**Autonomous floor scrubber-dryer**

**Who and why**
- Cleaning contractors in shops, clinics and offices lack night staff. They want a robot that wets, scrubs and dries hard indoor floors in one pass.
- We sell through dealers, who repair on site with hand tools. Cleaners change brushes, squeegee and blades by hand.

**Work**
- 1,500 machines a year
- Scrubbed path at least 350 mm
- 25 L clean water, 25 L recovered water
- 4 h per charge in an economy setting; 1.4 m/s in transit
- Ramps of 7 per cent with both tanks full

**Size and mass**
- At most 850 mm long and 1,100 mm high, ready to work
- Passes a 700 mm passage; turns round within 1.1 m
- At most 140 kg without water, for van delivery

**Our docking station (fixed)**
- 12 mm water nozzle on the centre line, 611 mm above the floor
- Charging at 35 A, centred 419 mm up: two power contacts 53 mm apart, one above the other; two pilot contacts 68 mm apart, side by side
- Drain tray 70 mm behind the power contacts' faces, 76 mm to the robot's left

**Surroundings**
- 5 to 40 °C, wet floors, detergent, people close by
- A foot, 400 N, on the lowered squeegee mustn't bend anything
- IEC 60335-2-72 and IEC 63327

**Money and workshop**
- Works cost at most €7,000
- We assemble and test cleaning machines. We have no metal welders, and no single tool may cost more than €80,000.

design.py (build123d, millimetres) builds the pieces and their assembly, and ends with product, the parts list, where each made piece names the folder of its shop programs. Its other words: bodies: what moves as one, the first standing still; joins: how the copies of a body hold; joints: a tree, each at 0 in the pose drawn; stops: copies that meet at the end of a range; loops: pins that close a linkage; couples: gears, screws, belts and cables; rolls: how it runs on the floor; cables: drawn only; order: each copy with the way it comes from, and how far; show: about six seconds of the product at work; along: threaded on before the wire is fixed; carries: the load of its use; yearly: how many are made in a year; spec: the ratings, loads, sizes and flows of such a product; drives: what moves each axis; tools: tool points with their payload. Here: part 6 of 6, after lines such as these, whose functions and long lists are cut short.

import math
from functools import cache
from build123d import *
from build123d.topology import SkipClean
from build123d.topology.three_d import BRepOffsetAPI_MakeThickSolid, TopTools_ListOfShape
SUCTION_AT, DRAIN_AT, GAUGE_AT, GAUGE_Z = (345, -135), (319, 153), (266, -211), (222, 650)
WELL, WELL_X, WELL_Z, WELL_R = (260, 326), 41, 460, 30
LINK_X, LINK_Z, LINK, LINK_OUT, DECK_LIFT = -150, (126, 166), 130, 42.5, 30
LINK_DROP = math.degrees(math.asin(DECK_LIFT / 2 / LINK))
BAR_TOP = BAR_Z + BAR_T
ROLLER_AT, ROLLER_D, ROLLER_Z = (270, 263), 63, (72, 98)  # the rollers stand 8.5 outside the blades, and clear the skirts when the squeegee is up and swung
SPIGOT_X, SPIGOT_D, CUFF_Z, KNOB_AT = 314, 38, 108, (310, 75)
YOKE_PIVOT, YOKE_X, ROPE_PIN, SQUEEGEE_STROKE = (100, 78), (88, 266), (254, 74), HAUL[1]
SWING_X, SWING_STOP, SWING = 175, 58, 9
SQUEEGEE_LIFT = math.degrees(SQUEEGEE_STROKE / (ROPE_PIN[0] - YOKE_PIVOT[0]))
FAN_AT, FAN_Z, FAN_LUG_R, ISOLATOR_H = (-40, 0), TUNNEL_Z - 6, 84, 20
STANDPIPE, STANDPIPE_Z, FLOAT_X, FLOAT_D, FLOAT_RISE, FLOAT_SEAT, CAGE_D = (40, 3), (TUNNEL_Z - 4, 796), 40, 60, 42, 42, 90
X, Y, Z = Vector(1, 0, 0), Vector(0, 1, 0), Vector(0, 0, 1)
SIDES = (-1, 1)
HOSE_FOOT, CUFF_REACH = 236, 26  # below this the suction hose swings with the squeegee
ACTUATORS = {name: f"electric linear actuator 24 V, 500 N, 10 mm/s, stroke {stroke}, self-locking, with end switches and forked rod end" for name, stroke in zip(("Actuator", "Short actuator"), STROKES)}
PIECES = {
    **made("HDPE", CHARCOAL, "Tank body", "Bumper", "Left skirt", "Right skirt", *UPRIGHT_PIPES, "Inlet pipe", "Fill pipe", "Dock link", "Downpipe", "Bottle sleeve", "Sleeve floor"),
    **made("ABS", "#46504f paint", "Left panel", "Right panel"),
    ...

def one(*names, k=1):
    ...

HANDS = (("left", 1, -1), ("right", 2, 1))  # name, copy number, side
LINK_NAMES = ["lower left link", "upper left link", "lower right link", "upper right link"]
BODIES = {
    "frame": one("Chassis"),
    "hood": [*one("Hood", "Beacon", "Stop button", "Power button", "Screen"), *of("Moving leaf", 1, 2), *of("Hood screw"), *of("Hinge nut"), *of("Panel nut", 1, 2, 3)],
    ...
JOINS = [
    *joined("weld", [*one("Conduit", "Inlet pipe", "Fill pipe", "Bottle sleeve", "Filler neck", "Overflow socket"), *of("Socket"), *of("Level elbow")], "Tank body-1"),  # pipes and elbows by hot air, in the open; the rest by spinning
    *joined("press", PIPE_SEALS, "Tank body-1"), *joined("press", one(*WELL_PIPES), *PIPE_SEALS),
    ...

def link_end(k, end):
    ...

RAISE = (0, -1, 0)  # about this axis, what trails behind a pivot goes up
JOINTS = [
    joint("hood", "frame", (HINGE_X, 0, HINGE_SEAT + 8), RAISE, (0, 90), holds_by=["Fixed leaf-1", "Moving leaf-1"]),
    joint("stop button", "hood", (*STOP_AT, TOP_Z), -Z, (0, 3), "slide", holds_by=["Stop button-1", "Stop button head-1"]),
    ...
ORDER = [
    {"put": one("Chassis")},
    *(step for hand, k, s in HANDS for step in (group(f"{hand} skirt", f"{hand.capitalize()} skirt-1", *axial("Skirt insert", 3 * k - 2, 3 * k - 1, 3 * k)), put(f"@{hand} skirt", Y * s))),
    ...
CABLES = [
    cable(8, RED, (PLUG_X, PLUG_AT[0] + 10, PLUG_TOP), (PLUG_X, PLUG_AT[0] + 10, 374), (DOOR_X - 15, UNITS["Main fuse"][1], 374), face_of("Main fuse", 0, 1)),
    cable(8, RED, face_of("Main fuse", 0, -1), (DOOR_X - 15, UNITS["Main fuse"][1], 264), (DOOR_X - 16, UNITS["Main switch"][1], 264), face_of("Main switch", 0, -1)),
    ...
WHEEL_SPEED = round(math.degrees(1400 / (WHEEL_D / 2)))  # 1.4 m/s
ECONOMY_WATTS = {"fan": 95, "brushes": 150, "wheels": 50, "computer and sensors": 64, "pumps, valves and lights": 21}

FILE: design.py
product = {
    "name": "Autonomous floor scrubber-dryer", "yearly": 1500,
    "pieces": PIECES, "bodies": BODIES, "joins": JOINS, "joints": JOINTS,
    "loops": [{"between": [name, "deck"], "at": list(link_end(k, 1)), "axis": list(RAISE)} for k, name in enumerate(LINK_NAMES) if k],
    "couples": [  # each actuator hauls a wire rope over its pulley; deck and squeegee come down by their own weight
        {"follows": "deck", "drive": "deck lift", "ratio": -2 * LINK_DROP / DECK_LIFT, "cable": True},
        {"follows": "yoke", "drive": "squeegee lift", "ratio": SQUEEGEE_LIFT / SQUEEGEE_STROKE, "cable": True}],
    "stops": [*({"joint": "swing", "at": s * SWING, "between": ["Carrier-1", "Swing pin-2"]} for s in SIDES), {"joint": "hood", "at": 90, "between": ["Moving leaf-1", "Fixed leaf-1"]}],
    "drives": [*({"joint": f"{hand} wheel", "by": one("Wheel stator", "Wheel rotor", k=k), "rated": 9, "peak": 20, "speed": WHEEL_SPEED, "brake": True} for hand, k, _ in HANDS),
               *({"joint": f"{hand} brush", "by": one("Brush motor", "Brush shaft", k=k), "rated": 3.5, "peak": 8, "speed": 270 * 6} for hand, k, _ in HANDS),
               *({"joint": f"{name} lift", "by": one(unit, unit + " rod"), "rated": 500, "peak": 600, "speed": 10, "brake": True} for name, unit in zip(("deck", "squeegee"), ACTUATORS))],
    "tools": [{"on": "Tank body-1", "at": [WELL_X, 0, WELL_Z + 40], "payload_kg": 50}],  # both tanks full
    "rolls": {"along": [-1, 0, 0], "wheels": [[f"{hand} {name}", f"{tyre}-{k}"] for hand, k, _ in HANDS for name, tyre in (("wheel", "Tyre"), ("castor wheel", "Castor wheel"), ("trail wheel", "Trail wheel"))]},
    "cables": CABLES, "order": ORDER,
    "show": [{"move": {"deck lift": DECK_LIFT, "squeegee lift": SQUEEGEE_STROKE}, "seconds": 0.7},
             {"move": {"roll": 150}, "seconds": 0.8},
             {"move": {"deck lift": 0, "squeegee lift": 0, "left brush": 540, "right brush": 540}, "seconds": 0.8},
             {"move": {"roll": 450, "left brush": 2160, "right brush": 2160, "swing": 7}, "seconds": 1.3, "steady": True},
             {"move": {"roll": 750, "left brush": 3780, "right brush": 3780, "swing": -7}, "seconds": 1.3, "steady": True},
             {"move": {"deck lift": DECK_LIFT, "squeegee lift": SQUEEGEE_STROKE, "swing": 0}, "seconds": 0.7},
             {"move": {"hood": 80}, "seconds": 0.9}],
    "carries": [{"on": ["Tank body-1"], "newtons": 490}],  # both tanks full
    "spec": {"size": [765, 2 * ROLLER_AT[1] + ROLLER_D, 1000],
             "grams": 127000, "volts": 25.6, "watts": sum(ECONOMY_WATTS.values()), "run_hours": 4,
             "loads": [{"on": "Squeegee bar-1", "newtons": 400, "way": list(-Z), "at": [KNOB_AT[0] - 5, 120, BAR_TOP]}],  # a foot
             "flows": [{"of": "air", "bar": 0.1, "in": [*SUCTION_AT, HOSE_FOOT + 5], "out": [*FAN_AT, STANDPIPE_Z[0] + 10], "bore": 20}]}}
